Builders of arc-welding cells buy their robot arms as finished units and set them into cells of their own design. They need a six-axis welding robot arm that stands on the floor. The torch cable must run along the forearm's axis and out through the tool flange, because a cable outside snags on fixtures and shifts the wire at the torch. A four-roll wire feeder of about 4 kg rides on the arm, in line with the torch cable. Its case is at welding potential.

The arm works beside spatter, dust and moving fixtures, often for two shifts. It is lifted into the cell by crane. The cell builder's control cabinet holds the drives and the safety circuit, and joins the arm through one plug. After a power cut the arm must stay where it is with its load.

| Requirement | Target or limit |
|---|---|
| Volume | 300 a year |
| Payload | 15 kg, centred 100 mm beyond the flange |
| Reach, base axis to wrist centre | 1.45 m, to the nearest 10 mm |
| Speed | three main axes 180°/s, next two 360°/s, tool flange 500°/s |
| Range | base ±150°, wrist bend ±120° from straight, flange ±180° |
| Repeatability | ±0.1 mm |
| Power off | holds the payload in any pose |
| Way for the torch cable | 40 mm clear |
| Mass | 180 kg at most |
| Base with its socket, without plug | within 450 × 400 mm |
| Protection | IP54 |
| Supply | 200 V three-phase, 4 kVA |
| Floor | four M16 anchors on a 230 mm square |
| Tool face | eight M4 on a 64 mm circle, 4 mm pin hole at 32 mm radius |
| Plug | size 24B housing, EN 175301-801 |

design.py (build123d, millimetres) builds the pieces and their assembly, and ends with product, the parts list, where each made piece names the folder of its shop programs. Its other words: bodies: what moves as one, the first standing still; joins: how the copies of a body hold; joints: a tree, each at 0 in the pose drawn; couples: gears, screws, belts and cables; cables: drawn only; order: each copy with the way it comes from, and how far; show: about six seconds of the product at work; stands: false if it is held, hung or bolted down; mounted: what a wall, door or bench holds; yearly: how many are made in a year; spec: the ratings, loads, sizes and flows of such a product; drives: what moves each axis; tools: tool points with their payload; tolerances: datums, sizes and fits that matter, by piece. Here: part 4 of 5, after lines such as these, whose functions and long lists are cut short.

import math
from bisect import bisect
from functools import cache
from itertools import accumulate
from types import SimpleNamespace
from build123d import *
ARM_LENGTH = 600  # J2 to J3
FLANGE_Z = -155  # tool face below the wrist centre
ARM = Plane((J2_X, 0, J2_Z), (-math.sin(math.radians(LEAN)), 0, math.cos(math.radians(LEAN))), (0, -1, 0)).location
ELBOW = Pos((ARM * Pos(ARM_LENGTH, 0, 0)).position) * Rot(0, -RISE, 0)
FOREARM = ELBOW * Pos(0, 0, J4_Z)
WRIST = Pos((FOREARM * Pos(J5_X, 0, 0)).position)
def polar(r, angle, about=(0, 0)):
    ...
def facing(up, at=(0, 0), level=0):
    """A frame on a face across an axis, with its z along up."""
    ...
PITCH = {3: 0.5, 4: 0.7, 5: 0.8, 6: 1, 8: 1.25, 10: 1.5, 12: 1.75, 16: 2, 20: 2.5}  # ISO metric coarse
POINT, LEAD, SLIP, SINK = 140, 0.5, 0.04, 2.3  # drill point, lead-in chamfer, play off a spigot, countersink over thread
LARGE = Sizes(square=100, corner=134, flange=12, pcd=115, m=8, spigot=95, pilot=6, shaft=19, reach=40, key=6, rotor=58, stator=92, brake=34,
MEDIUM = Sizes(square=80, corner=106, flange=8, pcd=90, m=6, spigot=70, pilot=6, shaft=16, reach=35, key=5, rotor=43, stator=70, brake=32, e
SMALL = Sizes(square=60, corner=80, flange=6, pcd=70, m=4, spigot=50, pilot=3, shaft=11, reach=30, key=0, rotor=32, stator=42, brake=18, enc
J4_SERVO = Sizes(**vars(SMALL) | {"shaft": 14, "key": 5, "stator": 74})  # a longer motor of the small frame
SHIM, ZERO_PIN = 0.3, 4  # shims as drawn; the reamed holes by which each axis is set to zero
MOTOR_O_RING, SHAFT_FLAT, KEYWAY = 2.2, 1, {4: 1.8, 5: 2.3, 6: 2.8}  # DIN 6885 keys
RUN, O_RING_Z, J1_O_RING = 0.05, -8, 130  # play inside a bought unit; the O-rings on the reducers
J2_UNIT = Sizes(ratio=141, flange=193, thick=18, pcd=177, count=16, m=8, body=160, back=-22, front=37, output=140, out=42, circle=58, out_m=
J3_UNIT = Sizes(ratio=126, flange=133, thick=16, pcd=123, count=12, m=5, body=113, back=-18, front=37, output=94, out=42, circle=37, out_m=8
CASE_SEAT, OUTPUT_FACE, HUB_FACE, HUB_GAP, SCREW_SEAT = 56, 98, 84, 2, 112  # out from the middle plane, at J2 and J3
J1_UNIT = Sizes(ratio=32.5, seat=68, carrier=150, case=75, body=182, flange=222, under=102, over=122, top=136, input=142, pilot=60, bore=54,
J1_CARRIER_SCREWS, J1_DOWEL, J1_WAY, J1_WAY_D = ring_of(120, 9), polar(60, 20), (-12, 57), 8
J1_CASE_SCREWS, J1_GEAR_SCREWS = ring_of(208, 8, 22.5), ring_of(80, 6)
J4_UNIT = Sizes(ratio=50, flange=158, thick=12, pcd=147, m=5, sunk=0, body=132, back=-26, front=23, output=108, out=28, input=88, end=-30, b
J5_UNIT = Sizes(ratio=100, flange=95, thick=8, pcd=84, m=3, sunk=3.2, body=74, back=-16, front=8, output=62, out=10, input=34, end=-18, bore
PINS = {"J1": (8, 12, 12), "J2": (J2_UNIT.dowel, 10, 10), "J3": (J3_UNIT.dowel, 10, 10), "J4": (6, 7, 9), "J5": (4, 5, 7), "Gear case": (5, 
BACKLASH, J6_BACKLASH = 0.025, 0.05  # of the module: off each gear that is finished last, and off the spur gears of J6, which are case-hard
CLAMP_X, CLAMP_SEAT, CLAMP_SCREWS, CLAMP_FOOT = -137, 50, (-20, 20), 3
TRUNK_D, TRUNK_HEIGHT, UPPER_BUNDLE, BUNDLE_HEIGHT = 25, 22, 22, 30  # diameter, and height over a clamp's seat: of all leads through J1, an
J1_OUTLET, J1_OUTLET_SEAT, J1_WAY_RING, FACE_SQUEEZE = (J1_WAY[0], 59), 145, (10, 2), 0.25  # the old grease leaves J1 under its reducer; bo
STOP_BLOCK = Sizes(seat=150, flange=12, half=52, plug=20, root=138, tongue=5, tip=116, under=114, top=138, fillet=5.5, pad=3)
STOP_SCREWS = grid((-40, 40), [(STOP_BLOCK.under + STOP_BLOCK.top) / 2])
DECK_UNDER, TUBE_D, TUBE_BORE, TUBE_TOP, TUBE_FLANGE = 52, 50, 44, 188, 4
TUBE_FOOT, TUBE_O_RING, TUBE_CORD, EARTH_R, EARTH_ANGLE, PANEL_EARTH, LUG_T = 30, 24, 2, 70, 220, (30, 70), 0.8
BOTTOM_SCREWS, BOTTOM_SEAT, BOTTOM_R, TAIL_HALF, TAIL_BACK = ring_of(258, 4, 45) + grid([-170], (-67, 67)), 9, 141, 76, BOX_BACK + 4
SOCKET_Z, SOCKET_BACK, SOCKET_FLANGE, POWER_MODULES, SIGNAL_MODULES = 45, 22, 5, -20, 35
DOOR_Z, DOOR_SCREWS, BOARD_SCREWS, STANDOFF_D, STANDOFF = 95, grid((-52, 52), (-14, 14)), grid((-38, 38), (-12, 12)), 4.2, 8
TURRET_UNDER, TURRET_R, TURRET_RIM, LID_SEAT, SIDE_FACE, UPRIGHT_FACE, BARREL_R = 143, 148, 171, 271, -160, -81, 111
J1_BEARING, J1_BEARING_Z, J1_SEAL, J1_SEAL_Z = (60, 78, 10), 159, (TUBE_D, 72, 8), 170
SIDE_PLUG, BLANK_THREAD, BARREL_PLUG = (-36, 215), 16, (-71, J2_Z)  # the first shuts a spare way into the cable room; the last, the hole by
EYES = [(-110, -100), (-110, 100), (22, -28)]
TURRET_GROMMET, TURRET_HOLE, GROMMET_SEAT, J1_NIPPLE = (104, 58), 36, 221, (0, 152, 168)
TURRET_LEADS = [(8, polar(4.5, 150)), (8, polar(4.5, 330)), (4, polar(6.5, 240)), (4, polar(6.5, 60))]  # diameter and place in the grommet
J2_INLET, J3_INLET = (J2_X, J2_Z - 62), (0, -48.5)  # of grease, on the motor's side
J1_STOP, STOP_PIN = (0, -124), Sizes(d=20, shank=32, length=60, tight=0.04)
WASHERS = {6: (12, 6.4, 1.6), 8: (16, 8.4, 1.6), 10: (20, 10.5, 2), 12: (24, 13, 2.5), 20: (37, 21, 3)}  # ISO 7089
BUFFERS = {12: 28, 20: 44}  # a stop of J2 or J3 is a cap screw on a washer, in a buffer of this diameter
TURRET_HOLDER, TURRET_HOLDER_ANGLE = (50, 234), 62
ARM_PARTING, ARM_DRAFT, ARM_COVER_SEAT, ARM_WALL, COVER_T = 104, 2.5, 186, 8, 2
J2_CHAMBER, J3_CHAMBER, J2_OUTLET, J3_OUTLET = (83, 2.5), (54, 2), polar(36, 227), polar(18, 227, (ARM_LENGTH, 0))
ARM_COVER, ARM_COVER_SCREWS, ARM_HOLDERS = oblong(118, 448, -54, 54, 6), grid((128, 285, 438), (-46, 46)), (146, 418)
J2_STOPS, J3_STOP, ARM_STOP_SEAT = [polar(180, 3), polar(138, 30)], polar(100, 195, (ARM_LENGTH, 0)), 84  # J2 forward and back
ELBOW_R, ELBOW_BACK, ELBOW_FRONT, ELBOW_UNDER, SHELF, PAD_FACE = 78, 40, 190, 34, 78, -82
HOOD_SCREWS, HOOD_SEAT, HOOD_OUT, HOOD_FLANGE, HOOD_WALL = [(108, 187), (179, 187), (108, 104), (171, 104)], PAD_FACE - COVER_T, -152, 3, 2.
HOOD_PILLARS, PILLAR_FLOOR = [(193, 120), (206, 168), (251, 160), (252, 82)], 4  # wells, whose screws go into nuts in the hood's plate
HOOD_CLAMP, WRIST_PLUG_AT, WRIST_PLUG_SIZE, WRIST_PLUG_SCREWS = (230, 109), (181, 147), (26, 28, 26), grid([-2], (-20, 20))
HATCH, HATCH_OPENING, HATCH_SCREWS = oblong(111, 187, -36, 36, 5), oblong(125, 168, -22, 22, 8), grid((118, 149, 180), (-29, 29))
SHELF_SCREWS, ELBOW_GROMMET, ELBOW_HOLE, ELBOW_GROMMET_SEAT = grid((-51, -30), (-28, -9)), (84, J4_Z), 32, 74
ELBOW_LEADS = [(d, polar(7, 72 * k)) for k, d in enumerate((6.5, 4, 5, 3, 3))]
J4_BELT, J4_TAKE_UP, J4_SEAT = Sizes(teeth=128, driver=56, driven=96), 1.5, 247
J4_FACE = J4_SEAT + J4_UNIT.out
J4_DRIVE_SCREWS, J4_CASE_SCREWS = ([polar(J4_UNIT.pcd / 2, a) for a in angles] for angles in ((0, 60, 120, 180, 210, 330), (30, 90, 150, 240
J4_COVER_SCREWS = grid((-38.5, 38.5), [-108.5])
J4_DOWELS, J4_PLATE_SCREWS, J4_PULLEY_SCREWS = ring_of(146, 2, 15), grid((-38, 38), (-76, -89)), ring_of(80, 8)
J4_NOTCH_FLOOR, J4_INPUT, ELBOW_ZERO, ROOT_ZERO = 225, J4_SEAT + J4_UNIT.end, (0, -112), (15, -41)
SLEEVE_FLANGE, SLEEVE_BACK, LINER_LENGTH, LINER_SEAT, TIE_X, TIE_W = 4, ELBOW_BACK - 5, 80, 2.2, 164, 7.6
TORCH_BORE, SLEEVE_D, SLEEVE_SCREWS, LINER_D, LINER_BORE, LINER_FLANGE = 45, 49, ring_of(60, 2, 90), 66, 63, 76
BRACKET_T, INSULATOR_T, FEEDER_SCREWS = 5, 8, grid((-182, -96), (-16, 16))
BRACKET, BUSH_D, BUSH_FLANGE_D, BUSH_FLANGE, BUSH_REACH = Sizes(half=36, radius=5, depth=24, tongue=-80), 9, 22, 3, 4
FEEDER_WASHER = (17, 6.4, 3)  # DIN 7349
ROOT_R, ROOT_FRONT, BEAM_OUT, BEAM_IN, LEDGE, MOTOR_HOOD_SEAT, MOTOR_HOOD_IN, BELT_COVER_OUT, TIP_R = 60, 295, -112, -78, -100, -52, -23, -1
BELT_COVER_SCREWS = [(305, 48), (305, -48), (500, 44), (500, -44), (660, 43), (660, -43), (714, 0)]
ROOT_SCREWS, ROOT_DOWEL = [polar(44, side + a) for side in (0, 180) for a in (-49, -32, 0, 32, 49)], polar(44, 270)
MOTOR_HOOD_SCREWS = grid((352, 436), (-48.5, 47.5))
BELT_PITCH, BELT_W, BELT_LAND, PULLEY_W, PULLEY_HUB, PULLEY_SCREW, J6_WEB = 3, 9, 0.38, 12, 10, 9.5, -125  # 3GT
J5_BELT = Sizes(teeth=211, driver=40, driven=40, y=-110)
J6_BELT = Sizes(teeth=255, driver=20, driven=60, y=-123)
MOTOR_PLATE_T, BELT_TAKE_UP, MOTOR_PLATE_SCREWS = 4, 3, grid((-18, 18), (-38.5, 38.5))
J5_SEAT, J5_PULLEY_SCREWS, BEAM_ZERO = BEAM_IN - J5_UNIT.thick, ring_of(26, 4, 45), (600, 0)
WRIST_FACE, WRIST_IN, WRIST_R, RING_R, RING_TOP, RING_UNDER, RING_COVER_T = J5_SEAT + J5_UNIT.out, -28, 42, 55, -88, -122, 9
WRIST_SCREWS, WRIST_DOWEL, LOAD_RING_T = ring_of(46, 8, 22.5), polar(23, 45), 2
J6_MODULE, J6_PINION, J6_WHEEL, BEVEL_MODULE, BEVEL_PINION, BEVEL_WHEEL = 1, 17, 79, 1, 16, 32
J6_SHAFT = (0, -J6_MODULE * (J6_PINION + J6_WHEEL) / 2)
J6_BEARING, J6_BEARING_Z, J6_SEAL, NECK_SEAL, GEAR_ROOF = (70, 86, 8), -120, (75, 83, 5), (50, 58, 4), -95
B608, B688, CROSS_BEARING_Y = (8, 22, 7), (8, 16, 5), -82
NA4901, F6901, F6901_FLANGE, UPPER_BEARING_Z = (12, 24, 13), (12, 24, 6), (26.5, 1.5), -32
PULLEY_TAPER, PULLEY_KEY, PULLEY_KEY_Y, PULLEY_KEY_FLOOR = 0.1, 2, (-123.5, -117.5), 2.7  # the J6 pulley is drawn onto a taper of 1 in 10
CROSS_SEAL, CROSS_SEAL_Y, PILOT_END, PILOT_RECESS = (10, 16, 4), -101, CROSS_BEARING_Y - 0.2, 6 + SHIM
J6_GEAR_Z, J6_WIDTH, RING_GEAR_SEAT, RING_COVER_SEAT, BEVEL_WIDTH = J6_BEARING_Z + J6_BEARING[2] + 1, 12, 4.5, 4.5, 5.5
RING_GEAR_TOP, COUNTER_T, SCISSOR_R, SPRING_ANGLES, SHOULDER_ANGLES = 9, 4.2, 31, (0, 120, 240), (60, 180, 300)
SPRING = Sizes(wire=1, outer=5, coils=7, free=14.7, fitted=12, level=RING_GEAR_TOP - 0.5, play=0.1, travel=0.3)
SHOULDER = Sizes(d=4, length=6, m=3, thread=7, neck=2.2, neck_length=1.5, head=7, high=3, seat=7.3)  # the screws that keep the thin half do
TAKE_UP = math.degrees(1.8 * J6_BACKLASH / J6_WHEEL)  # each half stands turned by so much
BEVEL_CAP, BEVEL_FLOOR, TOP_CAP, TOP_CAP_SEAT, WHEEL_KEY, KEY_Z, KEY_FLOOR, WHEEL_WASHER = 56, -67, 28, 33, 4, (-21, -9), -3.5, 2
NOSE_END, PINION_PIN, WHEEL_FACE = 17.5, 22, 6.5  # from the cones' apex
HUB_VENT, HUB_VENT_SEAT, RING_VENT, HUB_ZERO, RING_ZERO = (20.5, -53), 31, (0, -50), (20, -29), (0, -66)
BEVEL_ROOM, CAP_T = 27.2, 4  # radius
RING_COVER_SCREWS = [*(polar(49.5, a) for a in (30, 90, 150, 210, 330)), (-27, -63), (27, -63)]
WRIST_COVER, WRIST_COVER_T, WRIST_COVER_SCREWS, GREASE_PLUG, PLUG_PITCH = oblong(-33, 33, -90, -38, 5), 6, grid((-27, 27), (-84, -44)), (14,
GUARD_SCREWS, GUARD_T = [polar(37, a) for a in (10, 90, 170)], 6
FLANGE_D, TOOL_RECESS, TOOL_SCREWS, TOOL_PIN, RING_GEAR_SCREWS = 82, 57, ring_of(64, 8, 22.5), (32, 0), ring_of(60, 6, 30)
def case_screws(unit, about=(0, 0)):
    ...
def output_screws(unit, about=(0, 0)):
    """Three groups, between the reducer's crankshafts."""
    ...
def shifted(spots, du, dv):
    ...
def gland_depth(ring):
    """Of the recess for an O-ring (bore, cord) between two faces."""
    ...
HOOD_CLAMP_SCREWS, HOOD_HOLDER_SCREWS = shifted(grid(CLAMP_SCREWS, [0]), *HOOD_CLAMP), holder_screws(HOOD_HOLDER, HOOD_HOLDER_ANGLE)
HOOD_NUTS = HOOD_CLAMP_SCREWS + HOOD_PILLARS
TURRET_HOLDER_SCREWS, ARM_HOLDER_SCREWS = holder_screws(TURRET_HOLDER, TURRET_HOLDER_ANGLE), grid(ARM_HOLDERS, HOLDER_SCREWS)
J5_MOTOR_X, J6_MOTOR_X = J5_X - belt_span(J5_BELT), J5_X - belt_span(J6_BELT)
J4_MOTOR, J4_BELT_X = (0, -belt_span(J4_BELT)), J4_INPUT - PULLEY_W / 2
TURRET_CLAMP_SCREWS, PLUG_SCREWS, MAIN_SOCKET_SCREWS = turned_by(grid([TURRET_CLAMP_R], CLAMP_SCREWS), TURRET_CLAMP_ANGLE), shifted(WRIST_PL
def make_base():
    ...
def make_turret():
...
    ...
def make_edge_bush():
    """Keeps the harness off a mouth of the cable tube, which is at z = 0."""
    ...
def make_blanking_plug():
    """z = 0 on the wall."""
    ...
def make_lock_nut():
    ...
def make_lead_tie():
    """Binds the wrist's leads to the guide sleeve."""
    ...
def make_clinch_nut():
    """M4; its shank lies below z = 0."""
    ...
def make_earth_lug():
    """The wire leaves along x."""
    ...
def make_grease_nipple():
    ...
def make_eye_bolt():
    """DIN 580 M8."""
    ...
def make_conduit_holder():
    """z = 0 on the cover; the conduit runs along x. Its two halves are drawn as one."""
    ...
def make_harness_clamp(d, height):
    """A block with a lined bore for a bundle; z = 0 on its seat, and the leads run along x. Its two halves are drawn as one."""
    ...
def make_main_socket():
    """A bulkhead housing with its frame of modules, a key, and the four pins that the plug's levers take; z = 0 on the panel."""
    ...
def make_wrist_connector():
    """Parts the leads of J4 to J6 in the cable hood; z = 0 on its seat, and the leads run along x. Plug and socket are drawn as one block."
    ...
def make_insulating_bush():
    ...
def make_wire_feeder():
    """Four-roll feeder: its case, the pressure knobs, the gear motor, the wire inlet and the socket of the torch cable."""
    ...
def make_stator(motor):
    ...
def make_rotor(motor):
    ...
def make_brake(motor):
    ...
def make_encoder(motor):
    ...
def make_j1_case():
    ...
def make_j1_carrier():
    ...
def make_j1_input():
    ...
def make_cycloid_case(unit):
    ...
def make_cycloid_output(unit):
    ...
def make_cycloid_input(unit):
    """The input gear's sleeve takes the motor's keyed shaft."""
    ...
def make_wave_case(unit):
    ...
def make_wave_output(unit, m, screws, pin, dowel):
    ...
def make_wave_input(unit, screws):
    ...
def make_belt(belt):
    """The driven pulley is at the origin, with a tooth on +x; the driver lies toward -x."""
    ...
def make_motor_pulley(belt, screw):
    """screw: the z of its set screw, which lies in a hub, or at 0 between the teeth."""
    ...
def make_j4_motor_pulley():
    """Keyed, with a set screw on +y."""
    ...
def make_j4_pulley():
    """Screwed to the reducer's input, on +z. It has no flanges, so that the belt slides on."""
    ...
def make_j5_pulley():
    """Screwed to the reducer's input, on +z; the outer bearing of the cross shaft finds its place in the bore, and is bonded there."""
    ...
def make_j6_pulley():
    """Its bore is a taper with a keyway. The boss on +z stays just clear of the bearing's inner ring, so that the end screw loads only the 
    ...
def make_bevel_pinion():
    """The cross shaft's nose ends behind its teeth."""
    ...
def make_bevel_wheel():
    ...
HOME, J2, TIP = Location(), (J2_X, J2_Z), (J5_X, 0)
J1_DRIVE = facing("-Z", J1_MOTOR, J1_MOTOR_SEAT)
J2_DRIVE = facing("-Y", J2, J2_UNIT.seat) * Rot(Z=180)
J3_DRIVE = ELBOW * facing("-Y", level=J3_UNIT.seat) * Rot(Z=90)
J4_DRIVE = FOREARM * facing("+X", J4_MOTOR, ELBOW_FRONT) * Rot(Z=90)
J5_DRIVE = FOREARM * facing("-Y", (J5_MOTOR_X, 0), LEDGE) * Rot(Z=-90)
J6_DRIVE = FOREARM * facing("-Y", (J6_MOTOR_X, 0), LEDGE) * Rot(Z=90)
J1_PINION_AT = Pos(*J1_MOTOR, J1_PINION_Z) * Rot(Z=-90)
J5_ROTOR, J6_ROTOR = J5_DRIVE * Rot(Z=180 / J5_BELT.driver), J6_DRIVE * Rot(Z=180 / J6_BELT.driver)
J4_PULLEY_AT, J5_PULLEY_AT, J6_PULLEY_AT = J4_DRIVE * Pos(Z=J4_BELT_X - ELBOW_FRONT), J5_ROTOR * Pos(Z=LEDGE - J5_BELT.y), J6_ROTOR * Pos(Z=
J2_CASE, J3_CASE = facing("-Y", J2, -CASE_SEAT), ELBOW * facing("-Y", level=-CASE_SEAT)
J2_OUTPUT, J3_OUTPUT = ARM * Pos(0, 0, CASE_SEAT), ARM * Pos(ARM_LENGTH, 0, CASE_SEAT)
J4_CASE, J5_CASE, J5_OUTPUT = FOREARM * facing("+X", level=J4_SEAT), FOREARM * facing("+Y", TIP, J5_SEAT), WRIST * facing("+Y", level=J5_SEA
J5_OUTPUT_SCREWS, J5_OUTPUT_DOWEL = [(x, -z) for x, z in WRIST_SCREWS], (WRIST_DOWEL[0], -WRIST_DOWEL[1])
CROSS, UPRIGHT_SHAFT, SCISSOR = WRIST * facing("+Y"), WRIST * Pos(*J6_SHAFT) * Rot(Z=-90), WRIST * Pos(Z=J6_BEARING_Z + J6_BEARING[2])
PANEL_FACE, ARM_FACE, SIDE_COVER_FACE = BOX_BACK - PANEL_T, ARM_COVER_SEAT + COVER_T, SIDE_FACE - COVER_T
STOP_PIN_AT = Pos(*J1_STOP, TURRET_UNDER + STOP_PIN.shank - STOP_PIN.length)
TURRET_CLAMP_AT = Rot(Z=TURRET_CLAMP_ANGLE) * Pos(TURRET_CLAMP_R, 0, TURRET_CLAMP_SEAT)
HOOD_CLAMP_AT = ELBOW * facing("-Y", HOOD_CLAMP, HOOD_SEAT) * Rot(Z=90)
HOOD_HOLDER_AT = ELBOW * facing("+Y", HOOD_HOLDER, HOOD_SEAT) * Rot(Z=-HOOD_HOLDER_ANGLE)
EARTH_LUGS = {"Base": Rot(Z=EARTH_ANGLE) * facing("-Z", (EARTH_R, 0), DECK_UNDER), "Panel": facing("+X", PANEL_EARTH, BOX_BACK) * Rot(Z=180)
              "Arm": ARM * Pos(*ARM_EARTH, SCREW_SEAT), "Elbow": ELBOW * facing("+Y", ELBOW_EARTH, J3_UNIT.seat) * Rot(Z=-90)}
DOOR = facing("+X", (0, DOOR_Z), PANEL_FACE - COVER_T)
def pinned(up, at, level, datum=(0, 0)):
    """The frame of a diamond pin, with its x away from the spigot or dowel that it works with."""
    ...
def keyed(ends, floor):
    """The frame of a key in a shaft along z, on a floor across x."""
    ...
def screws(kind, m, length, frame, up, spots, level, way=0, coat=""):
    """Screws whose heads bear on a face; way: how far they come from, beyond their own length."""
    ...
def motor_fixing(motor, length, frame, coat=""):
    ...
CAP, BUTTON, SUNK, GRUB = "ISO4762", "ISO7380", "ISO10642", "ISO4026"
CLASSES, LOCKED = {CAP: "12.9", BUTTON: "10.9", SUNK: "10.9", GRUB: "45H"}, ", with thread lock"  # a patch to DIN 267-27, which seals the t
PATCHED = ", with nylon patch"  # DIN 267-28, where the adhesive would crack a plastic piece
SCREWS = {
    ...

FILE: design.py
    "Arm cover screw": screws(CAP, 5, 12, ARM, "+Z", ARM_COVER_SCREWS, ARM_FACE),
    "Arm holder screw": screws(BUTTON, 5, 10, ARM, "+Z", ARM_HOLDER_SCREWS, ARM_FACE),
    "J3 case screw": screws(CAP, 5, 25, J3_CASE, "+Z", case_screws(J3_UNIT), J3_UNIT.thick, 20),
    "J3 motor screw": motor_fixing(MEDIUM, 16, J3_DRIVE),
    "J3 vent plug": screws(GRUB, 8, 10, ARM, "+Z", [J3_OUTLET], SCREW_SEAT, 60, coat=LOCKED),
    "Cable hood screw": screws(CAP, 5, 12, ELBOW, "-Y", HOOD_SCREWS, HOOD_SEAT - HOOD_FLANGE, 70, coat=PATCHED),
    "Hood well screw": screws(CAP, 4, 8, ELBOW, "-Y", HOOD_PILLARS, HOOD_SEAT - PILLAR_FLOOR, 70, coat=PATCHED),
    "Hood holder screw": screws(BUTTON, 5, 10, ELBOW, "+Y", HOOD_HOLDER_SCREWS, PAD_FACE, coat=PATCHED),
    "Hood clamp screw": screws(BUTTON, 4, 8, ELBOW, "-Y", HOOD_CLAMP_SCREWS, HOOD_SEAT - CLAMP_FOOT, 45, coat=PATCHED),
    "Connector screw": screws(CAP, 4, 12, ELBOW, "-Y", PLUG_SCREWS, HOOD_SEAT - CLAMP_FOOT, 25, coat=PATCHED),
    "Hatch screw": screws(BUTTON, 4, 8, ELBOW, "-Z", HATCH_SCREWS, ELBOW_UNDER - COVER_T),
    "Bracket screw": screws(BUTTON, 6, 16, ELBOW, "+Z", SHELF_SCREWS, SHELF + BRACKET_T, coat=LOCKED),
    "Feeder screw": screws(CAP, 6, 30, ELBOW, "-Z", FEEDER_SCREWS, SHELF - BUSH_FLANGE - FEEDER_WASHER[2], 20, coat=LOCKED),  # 2.5 N m only: 2 kN, or 12 MPa on the bush
    "Sleeve screw": screws(BUTTON, 4, 12, FOREARM, "+X", SLEEVE_SCREWS, ROOT_FRONT + SLEEVE_FLANGE, 10, coat=PATCHED),
    "J4 motor screw": motor_fixing(J4_SERVO, 10, J4_DRIVE, coat=LOCKED),
    "J4 set screw": screws(GRUB, 4, 8, J4_PULLEY_AT, "+Y", [(0, 0)], J4_SERVO.shaft / 2 + 8, 45, coat=LOCKED),
    "J4 plate screw": screws(CAP, 4, 12, FOREARM, "+X", J4_PLATE_SCREWS, ELBOW_FRONT + MOTOR_PLATE_T, 10, coat=PATCHED),
    "J4 cover screw": screws(CAP, 4, 10, FOREARM, "+X", J4_COVER_SCREWS, ELBOW_FRONT + HOOD_FLANGE, 40, coat=PATCHED),
    "J4 drive screw": screws(CAP, 5, 80, J4_CASE, "+Z", J4_DRIVE_SCREWS, J4_UNIT.thick, 10),
    "J4 pulley screw": screws(CAP, 3, 18, FOREARM, "-X", J4_PULLEY_SCREWS, J4_INPUT - PULLEY_W, 10, coat=LOCKED),
    "J4 case screw": screws(CAP, 5, 25, J4_CASE, "+Z", J4_CASE_SCREWS, J4_UNIT.thick, 10),
    "Root screw": screws(CAP, 6, 30, FOREARM, "+X", ROOT_SCREWS, ROOT_FRONT + WASHERS[6][2], coat=LOCKED),  # 13 N m
    "Motor plate screw": screws(BUTTON, 4, 10, FOREARM, "-Y", [p for x in (J5_MOTOR_X, J6_MOTOR_X) for p in shifted(MOTOR_PLATE_SCREWS, x, 0)], LEDGE - MOTOR_PLATE_T, 10, coat=LOCKED),
    "J5 motor screw": motor_fixing(SMALL, 10, J5_DRIVE),
    "J6 motor screw": motor_fixing(SMALL, 10, J6_DRIVE),
    "J5 set screw": screws(GRUB, 4, 5, J5_PULLEY_AT, "+X", [(0, 0)], SMALL.shaft / 2 - SHAFT_FLAT + 5, 30, coat=LOCKED),
    "J6 set screw": screws(GRUB, 4, 5, J6_PULLEY_AT, "+X", [(0, -PULLEY_SCREW)], SMALL.shaft / 2 - SHAFT_FLAT + 5, 30, coat=LOCKED),
    "J5 case screw": screws(CAP, 3, 10, J5_CASE, "+Z", case_screws(J5_UNIT), J5_UNIT.thick - J5_UNIT.sunk),
    "J5 pulley screw": screws(CAP, 3, 14, J5_CASE, "-Z", J5_PULLEY_SCREWS, J5_UNIT.end - PULLEY_W + 3.5, 15, coat=LOCKED),
    "J6 pulley screw": screws(CAP, 3, 8, CROSS, "-Z", [(0, 0)], J6_WEB - 1, coat=LOCKED),  # 1.9 N m: the taper then holds 6 N m at least, without the key
    "Belt cover screw": screws(CAP, 4, 25, FOREARM, "-Y", BELT_COVER_SCREWS, BEAM_OUT - 17),
    "Motor hood screw": screws(CAP, 4, 10, FOREARM, "+Y", MOTOR_HOOD_SCREWS, MOTOR_HOOD_SEAT + HOOD_FLANGE, 20, coat=PATCHED),
    "Wrist screw": screws(CAP, 4, 18, WRIST, "+Y", WRIST_SCREWS, BEVEL_FLOOR + LOAD_RING_T, 40, coat=LOCKED),  # 4.6 N m
    "Wrist cover screw": screws(SUNK, 3, 10, WRIST, "-Y", WRIST_COVER_SCREWS, WRIST_FACE),
    "Ring cover screw": screws(CAP, 4, 14, WRIST, "-Z", RING_COVER_SCREWS, RING_UNDER - RING_COVER_SEAT, 30),
    "Guard screw": screws(CAP, 3, 12, WRIST, "+Z", GUARD_SCREWS, RING_TOP + GUARD_T, coat=LOCKED),
    "Ring gear screw": screws(CAP, 4, 12, SCISSOR, "+Z", RING_GEAR_SCREWS, RING_GEAR_SEAT, 24, coat=LOCKED),
    "Wheel screw": screws(CAP, 5, 12, WRIST, "+Z", [J6_SHAFT], WHEEL_WASHER - WHEEL_FACE, 45, coat=LOCKED),
    "Hub vent plug": screws(GRUB, 6, 8, WRIST, "+Z", [HUB_VENT], HUB_VENT_SEAT, 10, coat=LOCKED),
    "Ring vent plug": screws(GRUB, 6, 8, WRIST, "-Z", [RING_VENT], RING_UNDER - RING_COVER_T, 30, coat=LOCKED),
}


def fitted(name):
    return [(place, make_screw(*SCREWS[name].model)) for place in SCREWS[name].places]


if __name__ == "__main__":
    holder, clamp, nipple, eye, motor_plate = make_conduit_holder(), make_harness_clamp(TRUNK_D, TRUNK_HEIGHT), make_grease_nipple(), make_eye_bolt(), make_motor_plate()
    standoff, bush, edge_bush, pad = make_sleeve(STANDOFF_D, 3, 0, STANDOFF), make_insulating_bush(), make_edge_bush(), make_stop_pad()
    washers, feeder_washer = {m: make_washer(m) for m in WASHERS}, make_sleeve(*FEEDER_WASHER[:2], 0, FEEDER_WASHER[2])
    lug, nut, buffer, shim = make_earth_lug(), make_clinch_nut(), make_buffer(20), make_sleeve(B608[1] - 0.1, 19.2, 0, SHIM)
    gear_spring, shoulder_screw = make_gear_spring(), make_shoulder_screw()
    assembly = Compound(children=[
        HOME * make_base(),  # Base-1
        Pos(Z=BOTTOM_SEAT - COVER_T) * make_bottom_plate(),  # Bottom plate-1
        facing("+X", level=PANEL_FACE) * make_connector_plate(),  # Connector plate-1
        facing("-X", (0, SOCKET_Z), PANEL_FACE) * make_main_socket(),  # Main socket-1
        EARTH_LUGS["Base"] * lug,  # Base earth lug-1
        EARTH_LUGS["Panel"] * lug,  # Panel earth lug-1
        EARTH_LUGS["Turret"] * lug,  # Turret earth lug-1
        EARTH_LUGS["Arm"] * lug,  # Arm earth lug-1
        EARTH_LUGS["Elbow"] * lug,  # Elbow earth lug-1
        DOOR * make_battery_door(),  # Battery door-1
        *[DOOR * Pos(*p) * standoff for p in BOARD_SCREWS],  # Stand-off
        DOOR * Pos(Z=STANDOFF) * make_battery_board(),  # Battery board-1
        Pos(Z=DECK_UNDER) * make_cable_tube(),  # Cable tube-1
        Pos(Z=DECK_UNDER + TUBE_O_RING) * make_o_ring(*o_ring(J1_UNIT.bore, TUBE_CORD)),  # Tube O-ring-1
        Pos(Z=TUBE_TOP) * edge_bush,  # Edge bush-1
        facing("-Z", level=DECK_UNDER - TUBE_FLANGE) * edge_bush,  # Edge bush-2
        facing("-Z", (CLAMP_X, 0), CLAMP_SEAT) * clamp,  # Harness clamp-1
        HOME * make_stop_block(),  # Stop block-1
        *[facing(up, (-J1_STOP[1], STOP_SCREWS[0][1]), side * STOP_BLOCK.tongue) * pad for up, side in (("+X", 1), ("-X", -1))],  # Stop pad
        Pos(*J1_WAY, J1_UNIT.seat - gland_depth(J1_WAY_RING) / 2) * make_o_ring(*J1_WAY_RING),  # J1 outlet O-ring-1
        HOME * make_j1_carrier(),  # J1 reducer carrier-1
        HOME * make_j1_case(),  # J1 reducer case-1
        HOME * make_j1_input(),  # J1 reducer input-1
        Pos(Z=J1_O_RING) * make_o_ring(*o_ring(J1_UNIT.body, J1_UNIT.cord)),  # J1 O-ring-1
        pinned("-Z", J1_DOWEL, J1_UNIT.seat) * make_diamond_pin(*PINS["J1"]),  # J1 pin-1
        Pos(Z=J1_UNIT.input) * make_centre_gear(),  # Centre gear-1
        Pos(Z=J1_BEARING_Z) * make_bearing_ring(J1_BEARING, False),  # Centre bearing inner ring-1
        Pos(Z=J1_BEARING_Z) * make_bearing_ring(J1_BEARING, True),  # Centre bearing outer ring-1
        HOME * make_turret(),  # Turret-1
        facing("-Z", level=J1_SEAL_Z + J1_SEAL[2]) * make_shaft_seal(J1_SEAL),  # J1 seal-1
        STOP_PIN_AT * make_stop_pin(),  # Stop pin-1
        facing("+Y", J1_NIPPLE[:2], J1_NIPPLE[2]) * nipple,  # J1 grease nipple-1
        J1_DRIVE * make_stator(LARGE),  # J1 stator-1
        J1_DRIVE * Rot(Z=90) * make_rotor(LARGE),  # J1 rotor-1
        J1_DRIVE * make_brake(LARGE),  # J1 brake-1
        J1_DRIVE * make_encoder(LARGE),  # J1 encoder-1
        J1_DRIVE * Pos(Z=MOTOR_O_RING) * make_o_ring(*o_ring(LARGE.spigot, LARGE.cord)),  # J1 motor O-ring-1
        J1_PINION_AT * make_j1_pinion(),  # J1 pinion-1
        Pos(Z=LID_SEAT) * make_turret_lid(),  # Turret lid-1
        *[Pos(*p, LID_SEAT) * Rot(Z=35) * eye for p in EYES],  # Eye bolt
        Pos(*TURRET_GROMMET, GROMMET_SEAT) * make_grommet(TURRET_HOLE, TURRET_LEADS),  # Turret grommet-1
        TURRET_CLAMP_AT * clamp,  # Turret clamp-1
        facing("-Y", level=SIDE_FACE) * make_side_cover(),  # Side cover-1
        facing("-Y", SIDE_PLUG, SIDE_COVER_FACE) * make_blanking_plug(),  # Side plug-1
        facing("-Y", SIDE_PLUG, SIDE_FACE) * make_lock_nut(),  # Side plug nut-1
        facing("-Y", TURRET_HOLDER, SIDE_FACE) * Rot(Z=TURRET_HOLDER_ANGLE) * holder,  # Turret conduit holder-1
        J2_CASE * make_cycloid_case(J2_UNIT),  # J2 reducer case-1
        J2_OUTPUT * make_cycloid_output(J2_UNIT),  # J2 reducer output-1
        J2_CASE * Rot(Z=180) * make_cycloid_input(J2_UNIT),  # J2 reducer input-1
        J2_CASE * Pos(Z=O_RING_Z) * make_o_ring(*o_ring(J2_UNIT.body, J2_UNIT.cord)),  # J2 O-ring-1
        J2_OUTPUT * Pos(J2_UNIT.circle, 0, J2_UNIT.out) * make_diamond_pin(*PINS["J2"]),  # J2 pin-1
        facing("+Y", J2_INLET, J2_UNIT.seat) * nipple,  # J2 grease nipple-1
        J2_DRIVE * make_stator(LARGE),  # J2 stator-1
        J2_DRIVE * make_rotor(LARGE),  # J2 rotor-1
        J2_DRIVE * make_brake(LARGE),  # J2 brake-1
        J2_DRIVE * make_encoder(LARGE),  # J2 encoder-1
        J2_DRIVE * Pos(Z=MOTOR_O_RING) * make_o_ring(*o_ring(LARGE.spigot, LARGE.cord)),  # J2 motor O-ring-1
        ARM * make_lower_arm(),  # Lower arm-1
        ARM * Pos(0, 0, OUTPUT_FACE + gland_depth(J2_CHAMBER) / 2) * make_o_ring(*J2_CHAMBER),  # J2 outlet O-ring-1
        ARM * Pos(ARM_LENGTH, 0, OUTPUT_FACE + gland_depth(J3_CHAMBER) / 2) * make_o_ring(*J3_CHAMBER),  # J3 outlet O-ring-1
        *[ARM * Pos(*p, SCREW_SEAT) * washers[10] for p in output_screws(J2_UNIT)],  # J2 output washer
        *[ARM * Pos(*p, SCREW_SEAT) * washers[8] for p in output_screws(J3_UNIT, (ARM_LENGTH, 0))],  # J3 output washer
        ARM * Pos(Z=ARM_COVER_SEAT) * make_arm_cover(),  # Arm cover-1
        *[ARM * Pos(x, 0, ARM_COVER_SEAT) * holder for x in ARM_HOLDERS],  # Arm conduit holder
        *[ARM * facing("-Z", p, ARM_STOP_SEAT) * washers[20] for p in J2_STOPS],  # J2 stop washer
        *[ARM * facing("-Z", p, ARM_STOP_SEAT) * buffer for p in J2_STOPS],  # J2 stop sleeve
        ARM * facing("-Z", J3_STOP, ARM_STOP_SEAT) * washers[12],  # J3 stop washer-1
        ARM * facing("-Z", J3_STOP, ARM_STOP_SEAT) * make_buffer(12),  # J3 stop sleeve-1
        ELBOW * make_elbow_housing(),  # Elbow housing-1
        J3_CASE * make_cycloid_case(J3_UNIT),  # J3 reducer case-1
        J3_OUTPUT * make_cycloid_output(J3_UNIT),  # J3 reducer output-1
        J3_CASE * Rot(Z=90) * make_cycloid_input(J3_UNIT),  # J3 reducer input-1
        J3_CASE * Pos(Z=O_RING_Z) * make_o_ring(*o_ring(J3_UNIT.body, J3_UNIT.cord)),  # J3 O-ring-1
        J3_OUTPUT * Pos(J3_UNIT.circle, 0, J3_UNIT.out) * make_diamond_pin(*PINS["J3"]),  # J3 pin-1
        ELBOW * facing("+Y", J3_INLET, J3_UNIT.seat) * nipple,  # J3 grease nipple-1
        J3_DRIVE * make_stator(MEDIUM),  # J3 stator-1
        J3_DRIVE * make_rotor(MEDIUM),  # J3 rotor-1
        J3_DRIVE * make_brake(MEDIUM),  # J3 brake-1
        J3_DRIVE * make_encoder(MEDIUM),  # J3 encoder-1
        J3_DRIVE * Pos(Z=MOTOR_O_RING) * make_o_ring(*o_ring(MEDIUM.spigot, MEDIUM.cord)),  # J3 motor O-ring-1
        ELBOW * facing("-Y", level=PAD_FACE) * make_hood_plate(),  # Hood plate-1
        *[ELBOW * facing("+Y", p, PAD_FACE) * nut for p in HOOD_NUTS],  # Clinch nut
        HOOD_CLAMP_AT * make_harness_clamp(UPPER_BUNDLE, BUNDLE_HEIGHT),  # Hood clamp-1
        ELBOW * facing("-Y", WRIST_PLUG_AT, HOOD_SEAT) * make_wrist_connector(),  # Wrist connector-1
        ELBOW * make_cable_hood(),  # Cable hood-1
        HOOD_HOLDER_AT * holder,  # Hood conduit holder-1
        ELBOW * Pos(Z=ELBOW_UNDER - COVER_T) * make_hatch(),  # Hatch-1
        ELBOW * facing("+Y", ELBOW_GROMMET, ELBOW_GROMMET_SEAT) * make_grommet(ELBOW_HOLE, ELBOW_LEADS),  # Elbow grommet-1
        ELBOW * Pos(Z=SHELF) * make_feeder_bracket(),  # Feeder bracket-1
        ELBOW * Pos(Z=SHELF + BRACKET_T) * make_insulator(),  # Insulator-1
        ELBOW * make_wire_feeder(),  # Wire feeder-1
        *[ELBOW * facing("-Z", p, SHELF) * bush for p in FEEDER_SCREWS],  # Insulating bush
        *[ELBOW * facing("-Z", p, SHELF - BUSH_FLANGE) * feeder_washer for p in FEEDER_SCREWS],  # Feeder washer
        FOREARM * facing("-X", level=ROOT_FRONT) * make_guide_sleeve(),  # Guide sleeve-1
        FOREARM * facing("+X", level=TIE_X) * make_lead_tie(),  # Lead tie-1
        FOREARM * facing("+X", level=ELBOW_FRONT) * make_j4_motor_plate(),  # J4 motor plate-1
        FOREARM * facing("+X", J4_DOWELS[0], ELBOW_FRONT - PINS["Gear case"][1]) * make_dowel(5, 16),  # Gear case dowel-1
        FOREARM * pinned("+X", J4_DOWELS[1], ELBOW_FRONT, J4_DOWELS[0]) * make_diamond_pin(*PINS["Gear case"]),  # Gear case pin-1
        J4_DRIVE * make_stator(J4_SERVO),  # J4 stator-1
        J4_DRIVE * make_rotor(J4_SERVO),  # J4 rotor-1
        J4_DRIVE * make_brake(J4_SERVO),  # J4 brake-1
        J4_DRIVE * make_encoder(J4_SERVO),  # J4 encoder-1
        J4_PULLEY_AT * make_j4_motor_pulley(),  # J4 motor pulley-1

        FOREARM * facing("+X", level=J4_BELT_X) * Rot(Z=90) * make_belt(J4_BELT),  # J4 belt-1
        FOREARM * make_j4_gear_case(),  # J4 gear case-1
        FOREARM * make_j4_belt_cover(),  # J4 belt cover-1
        FOREARM * facing("+X", level=J4_BELT_X) * make_j4_pulley(),  # J4 pulley-1
        J4_CASE * make_wave_case(J4_UNIT),  # J4 reducer case-1
        J4_CASE * make_wave_output(J4_UNIT, 6, ROOT_SCREWS, 6, ROOT_DOWEL),  # J4 reducer output-1
        J4_CASE * make_wave_input(J4_UNIT, J4_PULLEY_SCREWS),  # J4 reducer input-1
        J4_CASE * Pos(Z=O_RING_Z) * make_o_ring(*o_ring(J4_UNIT.body, J4_UNIT.cord)),  # J4 O-ring-1
        FOREARM * pinned("+X", ROOT_DOWEL, J4_FACE) * make_diamond_pin(*PINS["J4"]),  # J4 pin-1
        FOREARM * facing("+X", level=J4_FACE + LINER_SEAT - 2) * make_liner(),  # Liner-1
        FOREARM * make_forearm(),  # Forearm-1
        *[FOREARM * facing("+X", p, ROOT_FRONT) * washers[6] for p in ROOT_SCREWS],  # Root washer
        FOREARM * make_belt_cover(),  # Belt cover-1
        FOREARM * make_motor_hood(),  # Motor hood-1
        *[FOREARM * facing("-Y", (x, 0), LEDGE) * motor_plate for x in (J5_MOTOR_X, J6_MOTOR_X)],  # Motor plate
        J5_DRIVE * make_stator(SMALL),  # J5 stator-1
        J5_ROTOR * make_rotor(SMALL),  # J5 rotor-1
        J5_DRIVE * make_brake(SMALL),  # J5 brake-1
        J5_DRIVE * make_encoder(SMALL),  # J5 encoder-1
        J5_PULLEY_AT * make_motor_pulley(J5_BELT, 0),  # J5 motor pulley-1
        FOREARM * facing("+Y", TIP, J5_BELT.y) * make_belt(J5_BELT),  # J5 belt-1
        FOREARM * facing("+Y", TIP, J5_BELT.y) * make_j5_pulley(),  # J5 pulley-1
        J6_DRIVE * make_stator(SMALL),  # J6 stator-1
        J6_ROTOR * make_rotor(SMALL),  # J6 rotor-1
        J6_DRIVE * make_brake(SMALL),  # J6 brake-1
        J6_DRIVE * make_encoder(SMALL),  # J6 encoder-1
        J6_PULLEY_AT * make_motor_pulley(J6_BELT, -PULLEY_SCREW),  # J6 motor pulley-1
        FOREARM * facing("+Y", TIP, J6_BELT.y) * make_belt(J6_BELT),  # J6 belt-1
        CROSS * Pos(Z=J6_BELT.y) * make_j6_pulley(),  # J6 pulley-1
        CROSS * keyed(PULLEY_KEY_Y, PULLEY_KEY_FLOOR) * make_key(PULLEY_KEY, PULLEY_KEY_Y),  # Pulley key-1
        CROSS * Pos(Z=J6_WEB - 1) * make_sleeve(9, 3.2, 0, 1),  # Pulley washer-1
        J5_CASE * make_wave_case(J5_UNIT),  # J5 reducer case-1
        J5_OUTPUT * make_wave_output(J5_UNIT, 4, J5_OUTPUT_SCREWS, 4, J5_OUTPUT_DOWEL),  # J5 reducer output-1
        J5_CASE * make_wave_input(J5_UNIT, J5_PULLEY_SCREWS),  # J5 reducer input-1
        J5_CASE * Pos(Z=O_RING_Z) * make_o_ring(*o_ring(J5_UNIT.body, J5_UNIT.cord)),  # J5 O-ring-1
        WRIST * pinned("+Y", WRIST_DOWEL, WRIST_FACE) * make_diamond_pin(*PINS["J5"]),  # J5 pin-1
        WRIST * make_wrist_housing(),  # Wrist housing-1
        WRIST * facing("+Y", level=BEVEL_FLOOR) * make_load_ring(),  # Load ring-1
        CROSS * make_cross_shaft(),  # Cross shaft-1
        CROSS * Pos(Z=CROSS_SEAL_Y) * make_shaft_seal(CROSS_SEAL),  # Cross shaft seal-1
        CROSS * Pos(Z=J5_BELT.y - PULLEY_W / 2) * make_bearing_ring(B688, False),  # Pulley bearing inner ring-1
        CROSS * Pos(Z=J5_BELT.y - PULLEY_W / 2) * make_bearing_ring(B688, True),  # Pulley bearing outer ring-1
        CROSS * Pos(Z=CROSS_BEARING_Y) * make_bearing_ring(B608, False),  # Bevel bearing inner ring-1
        CROSS * Pos(Z=CROSS_BEARING_Y) * make_bearing_ring(B608, True),  # Bevel bearing outer ring-1
        CROSS * Pos(Z=CROSS_BEARING_Y + B608[2]) * shim,  # Pinion shim-1
        CROSS * Pos(Z=CROSS_BEARING_Y - SHIM) * shim,  # Pinion shim-2
        WRIST * facing("-Y", level=J6_SHAFT[1]) * make_bevel_pinion(),  # Bevel pinion-1
        WRIST * facing("+X", (J6_SHAFT[1] - PINION_PIN, 0), 6) * Rot(Z=90) * make_spring_pin(2.5, 12),  # Pinion pin-1
        UPRIGHT_SHAFT * Rot(X=180) * make_bevel_wheel(),  # Bevel wheel-1
        UPRIGHT_SHAFT * keyed(KEY_Z, KEY_FLOOR) * make_key(WHEEL_KEY, KEY_Z),  # Wheel key-1
        UPRIGHT_SHAFT * Pos(Z=-WHEEL_FACE) * make_sleeve(15, 5.3, 0, WHEEL_WASHER),  # Wheel washer-1
        UPRIGHT_SHAFT * make_pinion_shaft(),  # Pinion shaft-1
        UPRIGHT_SHAFT * Pos(Z=UPPER_BEARING_Z + F6901[2]) * make_sleeve(16, F6901[0] + 0.1, 0, SHIM),  # Shaft shim-1
        UPRIGHT_SHAFT * Pos(Z=UPPER_BEARING_Z) * make_bearing_ring(F6901, False),  # Upper bearing inner ring-1
        UPRIGHT_SHAFT * Pos(Z=UPPER_BEARING_Z) * make_bearing_ring(F6901, True, F6901_FLANGE),  # Upper bearing outer ring-1
        UPRIGHT_SHAFT * Pos(Z=GEAR_ROOF + NA4901[2]) * make_shaft_spacer(),  # Shaft spacer-1
        UPRIGHT_SHAFT * Pos(Z=GEAR_ROOF) * make_bearing_ring(NA4901, False),  # Lower bearing inner ring-1
        UPRIGHT_SHAFT * Pos(Z=GEAR_ROOF) * make_bearing_ring(NA4901, True),  # Lower bearing outer ring-1
        UPRIGHT_SHAFT * Pos(Z=TOP_CAP_SEAT) * make_end_cap(TOP_CAP, CAP_T),  # Top cap-1
        CROSS * Pos(Z=WRIST_IN - 1) * make_end_cap(BEVEL_CAP, CAP_T),  # Bevel cap-1
        WRIST * facing("-Y", level=WRIST_FACE + WRIST_COVER_T) * make_wrist_cover(),  # Wrist cover-1
        WRIST * facing("-Y", GREASE_PLUG, WRIST_FACE) * make_screw(GRUB, 8, 8),  # Grease plug-1
        WRIST * Pos(Z=RING_TOP) * make_cable_guard(),  # Cable guard-1
        WRIST * facing("-Z", level=GEAR_ROOF + NECK_SEAL[2]) * make_shaft_seal(NECK_SEAL),  # Neck seal-1
        WRIST * Pos(Z=RING_UNDER) * make_ring_cover(),  # Ring cover-1
        WRIST * Pos(Z=J6_BEARING_Z - SHIM) * make_sleeve(J6_BEARING[1] - 0.2, 80, 0, SHIM),  # Bearing shim-1
        WRIST * Pos(Z=RING_UNDER - RING_COVER_T + LEAD) * make_shaft_seal(J6_SEAL),  # Flange seal-1
        WRIST * Pos(Z=J6_BEARING_Z) * make_bearing_ring(J6_BEARING, False),  # Flange bearing inner ring-1
        WRIST * Pos(Z=J6_BEARING_Z) * make_bearing_ring(J6_BEARING, True),  # Flange bearing outer ring-1
        SCISSOR * Rot(Z=-90 - TAKE_UP) * make_ring_gear(),  # Ring gear-1
        SCISSOR * Pos(Z=RING_GEAR_TOP) * Rot(Z=-90 + TAKE_UP) * make_counter_gear(),  # Counter gear-1
        *[SCISSOR * Rot(Z=angle) * facing("+Y", (SCISSOR_R, SPRING.level), -SPRING.fitted / 2) * gear_spring for angle in SPRING_ANGLES],  # Gear spring
        *[SCISSOR * Pos(*polar(SCISSOR_R, angle), SHOULDER.seat) * shoulder_screw for angle in SHOULDER_ANGLES],  # Shoulder screw
        WRIST * Pos(Z=FLANGE_Z) * make_flange(),  # Flange-1
        *[place * screw for place, screw in fitted("J1 carrier screw")],  # J1 carrier screw
        *[place * screw for place, screw in fitted("Tube screw")],  # Tube screw
        *[place * screw for place, screw in fitted("Clamp screw")],  # Clamp screw
        *[place * screw for place, screw in fitted("Deck plug")],  # Deck plug
        *[place * screw for place, screw in fitted("Bottom screw")],  # Bottom screw
        *[place * screw for place, screw in fitted("Panel screw")],  # Panel screw
        *[place * screw for place, screw in fitted("Socket screw")],  # Socket screw
        *[place * screw for place, screw in fitted("Base earth screw")],  # Base earth screw
        *[place * screw for place, screw in fitted("Panel earth screw")],  # Panel earth screw
        *[place * screw for place, screw in fitted("Turret earth screw")],  # Turret earth screw
        *[place * screw for place, screw in fitted("Arm earth screw")],  # Arm earth screw
        *[place * screw for place, screw in fitted("Elbow earth screw")],  # Elbow earth screw
        *[place * screw for place, screw in fitted("Door screw")],  # Door screw
        *[place * screw for place, screw in fitted("Board screw")],  # Board screw
        *[place * screw for place, screw in fitted("J1 case screw")],  # J1 case screw
        *[place * screw for place, screw in fitted("Centre gear screw")],  # Centre gear screw
        *[place * screw for place, screw in fitted("J1 set screw")],  # J1 set screw
        *[place * screw for place, screw in fitted("J1 motor screw")],  # J1 motor screw
        *[place * screw for place, screw in fitted("J1 vent plug")],  # J1 vent plug
        *[place * screw for place, screw in fitted("Stop block screw")],  # Stop block screw
        *[place * screw for place, screw in fitted("Barrel plug")],  # Barrel plug
        *[place * screw for place, screw in fitted("Turret clamp screw")],  # Turret clamp screw
        *[place * screw for place, screw in fitted("J2 case screw")],  # J2 case screw
        *[place * screw for place, screw in fitted("J2 motor screw")],  # J2 motor screw
        *[place * screw for place, screw in fitted("J2 vent plug")],  # J2 vent plug
        *[place * screw for place, screw in fitted("Lid screw")],  # Lid screw
        *[place * screw for place, screw in fitted("Side cover screw")],  # Side cover screw
        *[place * screw for place, screw in fitted("Turret holder screw")],  # Turret holder screw
        *[place * screw for place, screw in fitted("J2 output screw")],  # J2 output screw
        *[place * screw for place, screw in fitted("J3 output screw")],  # J3 output screw
        *[place * screw for place, screw in fitted("J2 stop screw")],  # J2 stop screw
        *[place * screw for place, screw in fitted("J3 stop screw")],  # J3 stop screw
        *[place * screw for place, screw in fitted("Arm cover screw")],  # Arm cover screw
        *[place * screw for place, screw in fitted("Arm holder screw")],  # Arm holder screw
        *[place * screw for place, screw in fitted("J3 case screw")],  # J3 case screw
        *[place * screw for place, screw in fitted("J3 motor screw")],  # J3 motor screw
        *[place * screw for place, screw in fitted("J3 vent plug")],  # J3 vent plug
        *[place * screw for place, screw in fitted("Cable hood screw")],  # Cable hood screw
        *[place * screw for place, screw in fitted("Hood well screw")],  # Hood well screw
        *[place * screw for place, screw in fitted("Hood holder screw")],  # Hood holder screw
        *[place * screw for place, screw in fitted("Hood clamp screw")],  # Hood clamp screw
        *[place * screw for place, screw in fitted("Connector screw")],  # Connector screw
        *[place * screw for place, screw in fitted("Hatch screw")],  # Hatch screw
        *[place * screw for place, screw in fitted("Bracket screw")],  # Bracket screw
        *[place * screw for place, screw in fitted("Feeder screw")],  # Feeder screw
        *[place * screw for place, screw in fitted("Sleeve screw")],  # Sleeve screw
        *[place * screw for place, screw in fitted("J4 motor screw")],  # J4 motor screw
        *[place * screw for place, screw in fitted("J4 set screw")],  # J4 set screw
        *[place * screw for place, screw in fitted("J4 plate screw")],  # J4 plate screw
        *[place * screw for place, screw in fitted("J4 cover screw")],  # J4 cover screw
        *[place * screw for place, screw in fitted("J4 drive screw")],  # J4 drive screw
        *[place * screw for place, screw in fitted("J4 pulley screw")],  # J4 pulley screw
        *[place * screw for place, screw in fitted("J4 case screw")],  # J4 case screw
        *[place * screw for place, screw in fitted("Root screw")],  # Root screw
        *[place * screw for place, screw in fitted("Motor plate screw")],  # Motor plate screw
        *[place * screw for place, screw in fitted("J5 motor screw")],  # J5 motor screw
        *[place * screw for place, screw in fitted("J6 motor screw")],  # J6 motor screw
        *[place * screw for place, screw in fitted("J5 set screw")],  # J5 set screw
        *[place * screw for place, screw in fitted("J6 set screw")],  # J6 set screw
        *[place * screw for place, screw in fitted("J5 case screw")],  # J5 case screw
        *[place * screw for place, screw in fitted("J5 pulley screw")],  # J5 pulley screw
        *[place * screw for place, screw in fitted("J6 pulley screw")],  # J6 pulley screw
        *[place * screw for place, screw in fitted("Belt cover screw")],  # Belt cover screw
        *[place * screw for place, screw in fitted("Motor hood screw")],  # Motor hood screw
        *[place * screw for place, screw in fitted("Wrist screw")],  # Wrist screw
        *[place * screw for place, screw in fitted("Wrist cover screw")],  # Wrist cover screw
        *[place * screw for place, screw in fitted("Ring cover screw")],  # Ring cover screw
        *[place * screw for place, screw in fitted("Guard screw")],  # Guard screw
        *[place * screw for place, screw in fitted("Ring gear screw")],  # Ring gear screw
        *[place * screw for place, screw in fitted("Wheel screw")],  # Wheel screw
        *[place * screw for place, screw in fitted("Hub vent plug")],  # Hub vent plug
        *[place * screw for place, screw in fitted("Ring vent plug")],  # Ring vent plug
    ])


# ---------------------------------------------------------------- the product's tables
def point(frame, *p):
    return [round(v, 3) for v in (frame * Pos(*p)).position]


def way(frame, *v):
    return [round(c, 6) for c in ((frame * Pos(*v)).position - frame.position).normalized()]


COUNTS = {name: len(s.places) for name, s in SCREWS.items()} | {
    "Stand-off": len(BOARD_SCREWS), "Eye bolt": len(EYES), "Arm conduit holder": len(ARM_HOLDERS), "J2 stop washer": len(J2_STOPS), "J2 stop sleeve": len(J2_STOPS),
    "Clinch nut": len(HOOD_NUTS), "Insulating bush": len(FEEDER_SCREWS), "Motor plate": 2, "Pinion shim": 2, "Edge bush": 2, "Stop pad": 2,
    "Gear spring": len(SPRING_ANGLES), "Shoulder screw": len(SHOULDER_ANGLES)} | {
    f"{name} washer": len(SCREWS[f"{name} screw"].places) for name in ("J2 output", "J3 output", "Root", "Feeder")}


def copies(names):
    return [f"{name}-{k + 1}" for name in names.split(", ") for k in range(COUNTS.get(name, 1))]


def made(name, material, finish):
    return {name: {"folder": name.lower().replace(" ", "_"), "material": material, "finish": finish}}


def bought(name, what, material, finish, grams, threads=()):
    return {name: {"bought": what, "material": material, "finish": finish, "grams": grams, **({"threads": list(threads)} if threads else {})}}


def tapped(m, spots, z0, z1):
    return [{"male": False, "d": m, "pitch": PITCH[m], "from": [*p, z0], "to": [*p, z1]} for p in spots]


def stud(m, length, pitch=0):
    return [{"male": True, "d": m, "pitch": pitch or PITCH[m], "from": [0, 0, 0], "to": [0, 0, -length]}]


def servo(axis, what, grams):
    parts = zip(("stator", "rotor", "brake", "encoder"), ("steel", "steel", "steel", "aluminium"), ("black paint", "bright steel", "black paint", "black plastic"), grams)
    return {name: entry for part, *rest in parts for name, entry in bought(f"{axis} {part}", what, *rest).items()}


def reducer(axis, what, parts):
    return {name: entry for part, (grams, threads) in parts.items() for name, entry in bought(f"{axis} reducer {part}", what, "alloy steel", CREAM if part == "case" and axis == "J4" else "grey steel", grams, threads).items()}


def bearing(name, what, grams):
    return bought(f"{name} bearing inner ring", what, "bearing steel", "ground steel", 0.4 * grams) | bought(f"{name} bearing outer ring", what, "bearing steel", "ground steel", 0.6 * grams)


def seal(name, size, kind, rubber, grams):
    return bought(name, "rotary shaft seal {} x {} x {}, ".format(*size) + f"{kind}, {rubber.lower()}", f"rubber {rubber}", "black rubber", grams)


def pulley(name, teeth, bore, grams, threads=()):
    return bought(name, f"timing pulley 3GT, {teeth} teeth, {BELT_W} mm belt, {bore}", "aluminium 6061", "aluminium", grams, threads)


def set_thread(r, z):
    return [{"male": False, "d": 4, "pitch": PITCH[4], "from": [r, 0, z], "to": [SMALL.shaft / 2, 0, z]}]


CREAM, ALLOY, SHEET, GEAR_STEEL, CASE_STEEL = "#eef2dc paint", "aluminium A356", "steel DC01", "alloy steel 42CrMo4", "case-hardening steel 16MnCr5"
# The motors of J1 to J3 stand with their shafts in grease, and are ordered with the oil seal in their flange
LARGE_MOTOR = "AC servo motor 200 V 1.6 kW, 5.1 N m rated, 5000 rpm top speed, with oil-tight shaft, 24 V brake 8 N m and 17 bit absolute encoder", (3700, 1300, 1000, 350)
MEDIUM_MOTOR = "AC servo motor 200 V 750 W, 2.4 N m rated, 5000 rpm top speed, with oil-tight shaft, 24 V brake 3.2 N m and 17 bit absolute encoder", (1650, 600, 700, 150)
SMALL_MOTOR = "AC servo motor 200 V 200 W, 0.64 N m rated, 6000 rpm top speed, with 24 V brake 1.3 N m and 17 bit absolute encoder", (660, 170, 360, 80)
J4_MOTOR_RATING = "AC servo motor 200 V 600 W, 1.91 N m rated, 6000 rpm top speed, with 24 V brake 2.2 N m and 17 bit absolute encoder", (1300, 380, 380, 80)
BEVEL_PAIR = f"bevel gear, module {BEVEL_MODULE}, {{}} teeth, ratio 2 to 1, case-hardened steel, lapped in pairs, backlash {2 * BACKLASH * BEVEL_MODULE}, {{}}"
PIECES = [
    *[made(name, "ductile iron", CREAM) for name in ("Base", "Turret")],
    *[made(name, ALLOY, CREAM) for name in ("Turret lid", "Lower arm", "Elbow housing", "J4 gear case", "Forearm", "Belt cover", "Wrist housing")],
    *[made(name, SHEET, CREAM) for name in ("Bottom plate", "Battery door", "Side cover")], made("Hood plate", SHEET, "zinc steel"), made("Connector plate", "mild steel S235", CREAM),
    *[made(name, "aluminium 5052-H32", CREAM) for name in ("Arm cover", "Hatch", "Wrist cover")],
    made("Ring cover", "aluminium 6061-T6", CREAM), *[made(name, "steel C45", "blackened steel") for name in ("Cable tube", "Stop block", "Load ring", "Shaft spacer")],
    *[made(name, GEAR_STEEL, "bright steel") for name in ("Centre gear", "J1 pinion")], *[made(name, CASE_STEEL, "bright steel") for name in ("Pinion shaft", "Ring gear", "Counter gear")],
    made("Gear spring", "spring steel", "bright steel"),
    *[made(name, "alloy steel 42CrMo4", "blackened steel") for name in ("Stop pin", "Cross shaft", "Flange")],
    *[made(name, "PC-ABS V0", "#eef2dc plastic") for name in ("Cable hood", "Motor hood", "J4 belt cover")],
    made("Cable guard", "PA12", "black plastic"), made("Liner", "aluminium 6061-T6", "aluminium"),
    made("Guide sleeve", "acetal (POM)", "white plastic"), *[made(name, "mild steel S235", "zinc steel") for name in ("Motor plate", "J4 motor plate")], made("Feeder bracket", "mild steel S235", "black paint"),
    made("Insulator", "phenolic laminate", "#6a241a plastic"), made("Battery board", "FR4", "green plastic"),
    servo("J1", *LARGE_MOTOR), servo("J2", *LARGE_MOTOR), servo("J3", *MEDIUM_MOTOR), servo("J4", *J4_MOTOR_RATING), servo("J5", *SMALL_MOTOR), servo("J6", *SMALL_MOTOR),
    reducer("J1", f"cycloidal reducer, hollow, size 50, {J1_UNIT.ratio} to 1, 490 N m, tilting moment 1764 N m", {
        "case": (5300, ()), "carrier": (7000, tapped(10, J1_CARRIER_SCREWS, J1_UNIT.seat, J1_UNIT.seat + 22)), "input": (1150, tapped(5, J1_GEAR_SCREWS, J1_UNIT.input, J1_UNIT.input - 12))}),
    *[reducer(axis, f"cycloidal reducer, size {size}, {u.ratio} to 1, {rating}", {"case": (grams[0], ()), "output": (grams[1], tapped(u.out_m, output_screws(u), u.out, u.out - 19)), "input": (grams[2], ())})
      for axis, u, size, rating, grams in (("J2", J2_UNIT, 60, "600 N m, tilting moment 2000 N m", (2850, 6400, 400)), ("J3", J3_UNIT, 25, "245 N m, tilting moment 784 N m", (1400, 2700, 250)))],
    reducer("J4", f"strain wave reducer, large-bore hollow unit 40, {J4_UNIT.ratio} to 1, 137 N m, bore {J4_UNIT.bore}", {
        "case": (2900, ()), "output": (1300, tapped(6, ROOT_SCREWS, J4_UNIT.out, J4_UNIT.out - 13)), "input": (580, tapped(3, J4_PULLEY_SCREWS, J4_UNIT.end, J4_UNIT.end + 8))}),
    reducer("J5", f"strain wave reducer, flat hollow unit 20, high-torque series, {J5_UNIT.ratio} to 1, 52 N m, bore {J5_UNIT.bore}", {
        "case": (570, ()), "output": (250, tapped(4, J5_OUTPUT_SCREWS, J5_UNIT.out, J5_UNIT.out - 9)), "input": (95, tapped(3, J5_PULLEY_SCREWS, J5_UNIT.end, J5_UNIT.end + 8))}),
    bearing("Centre", "ball bearing 6812, 60 x 78 x 10", 105), bearing("Flange", "crossed roller bearing 70 x 86 x 8, split outer ring, 10.8 kN", 100),
    *[{f"{name} bearing {ring} ring": {"bought": f"BEARING {size}"}} for name, size in (("Pulley", 688), ("Bevel", 608)) for ring in ("inner", "outer")],  # the 688 has seals; the others are open
    bearing("Upper", "flanged ball bearing F6901, 12 x 24 x 6, open, 2.9 kN", 12), bearing("Lower", "needle roller bearing NA4901, with inner ring, 12 x 24 x 13, 9.4 kN", 27),
    seal("J1 seal", J1_SEAL, "type A", "NBR", 37), seal("Cross shaft seal", CROSS_SEAL, "slim", "NBR", 0.7), seal("Neck seal", NECK_SEAL, "slim", "NBR", 5), seal("Flange seal", J6_SEAL, "slim", "NBR", 10),
    *[{f"{axis} O-ring": {"bought": "ORING {}x{}".format(*o_ring(u.body, u.cord))}} for axis, u in (("J1", J1_UNIT), ("J2", J2_UNIT), ("J3", J3_UNIT), ("J4", J4_UNIT), ("J5", J5_UNIT))],
    *[{f"{axis} motor O-ring": {"bought": "ORING {}x{}".format(*o_ring(m.spigot, m.cord))}} for axis, m in (("J1", LARGE), ("J2", LARGE), ("J3", MEDIUM))],
    {"Tube O-ring": {"bought": "ORING {}x{}".format(*o_ring(J1_UNIT.bore, TUBE_CORD))}},
    *[{f"{axis} outlet O-ring": {"bought": "ORING {}x{}".format(*ring)}} for axis, ring in (("J1", J1_WAY_RING), ("J2", J2_CHAMBER), ("J3", J3_CHAMBER))],
    bought("Shaft shim", f"shim ring 12 x 16 x {SHIM}, steel, picked from 0.1 to 0.5", "steel", "bright steel", 0.2),  # with the pinion shims, it sets the bevel mesh
    bought("Pinion shim", f"shim ring 19 x 22 x {SHIM}, steel, picked from 0.1 to 0.5", "steel", "bright steel", 0.2),
    bought("Bearing shim", f"shim ring 80 x 85.8 x {SHIM}, steel, picked from 0.2 to 0.5", "steel", "bright steel", 1.8),
    {"Gear case dowel": {"bought": "ISO2338 5x16"}},
    *[bought(f"{name} pin", f"diamond locating pin {d} m6, shank {shank}, head {head}, hardened", "steel", "ground steel", round(0.0052 * d * d * (shank + head), 1)) for name, (d, shank, head) in PINS.items()],
    *[bought(f"{axis} belt", f"timing belt 3GT, 3 mm pitch, {BELT_W} wide, endless, {BELT_PITCH * b.teeth} long, {b.teeth} teeth", "rubber", "black rubber", round(0.06 * b.teeth)) for axis, b in (("J4", J4_BELT), ("J5", J5_BELT), ("J6", J6_BELT))],
    pulley("J4 motor pulley", J4_BELT.driver, f"bore {J4_SERVO.shaft} with keyway", 64, [{"male": False, "d": 4, "pitch": PITCH[4], "from": [0, 25, 0], "to": [0, J4_SERVO.shaft / 2, 0]}]),
    pulley("J4 pulley", J4_BELT.driven, "no flanges, bored and drilled for the reducer", 86),
    pulley("J5 motor pulley", J5_BELT.driver, f"bore {SMALL.shaft}", 33, set_thread(17, 0)), pulley("J6 motor pulley", J6_BELT.driver, f"bore {SMALL.shaft}", 10, set_thread(PULLEY_HUB, -PULLEY_SCREW)),
    pulley("J5 pulley", J5_BELT.driven, "bored and drilled for the reducer", 28), pulley("J6 pulley", J6_BELT.driven, "bore 8 tapered 1 in 10, with keyway", 62),
    bought("Bevel pinion", BEVEL_PAIR.format(BEVEL_PINION, "bored and cross-drilled"), CASE_STEEL, "blackened steel", 11),
    bought("Bevel wheel", BEVEL_PAIR.format(BEVEL_WHEEL, "bored, with keyway"), CASE_STEEL, "blackened steel", 40),
    bought("Pinion pin", "slotted spring pin ISO 8752 2.5 x 12, heavy duty, 4.38 kN", "spring steel", "blackened steel", 0.3),
    bought("Shoulder screw", f"shoulder screw {SHOULDER.d} x {SHOULDER.length}, M{SHOULDER.m}, 12.9", "alloy steel 12.9", "blackened steel", 1.7,
           [{**stud(SHOULDER.m, SHOULDER.thread)[0], "from": [0, 0, -SHOULDER.neck_length]}]),  # set with thread lock
    bought("Wheel key", "parallel key DIN6885 A 4 x 4 x 16, steel C45", "steel", "bright steel", 1.9), bought("Wheel washer", "thick washer DIN 7349 M5, hardened", "steel", "zinc steel", 2.4),
    bought("Pulley key", "parallel key DIN6885 A 2 x 2 x 8, steel C45", "steel", "bright steel", 0.24), bought("Pulley washer", "thick washer DIN 7349 M3, hardened", "steel", "zinc steel", 0.4),
    *[bought(f"{name} washer", f"hardened washer ISO 7089 M{m}, 300 HV", "steel", "blackened steel", grams) for name, m, grams in (("J2 output", 10, 3.6), ("J3 output", 8, 1.8), ("Root", 6, 1))],
    bought("Feeder washer", "thick washer DIN 7349 M6", "steel", "zinc steel", 4.6),
    bought("Top cap", f"sealing end cap {TOP_CAP} x {CAP_T}, nbr", "rubber NBR", "black rubber", 3), bought("Bevel cap", f"sealing end cap {BEVEL_CAP} x {CAP_T}, nbr", "rubber NBR", "black rubber", 12),
    bought("Grease plug", f"brass taper plug M8x{PLUG_PITCH}, hexagon socket", "brass", "brass", 2.6, stud(8, 8, PLUG_PITCH)),
    *[bought(f"{axis} grease nipple", "conical grease nipple M6", "zinc steel", "zinc steel", 3.1, stud(6, 5.5)) for axis in ("J1", "J2", "J3")],
    *[{f"{axis} stop washer": {"bought": f"ISO7089 M{m}"}} | bought(f"{axis} stop sleeve", f"polyurethane buffer sleeve {BUFFERS[m]} x {m}, for an M{m} cap screw's head", "TPU", "black rubber", grams) for axis, m, grams in (("J2", 20, 20), ("J3", 12, 5))],
    bought("Stop pad", f"rubber buffer pad 14 x 22 x {STOP_BLOCK.pad}, 90 Shore A", "rubber NBR", "black rubber", 1.1),
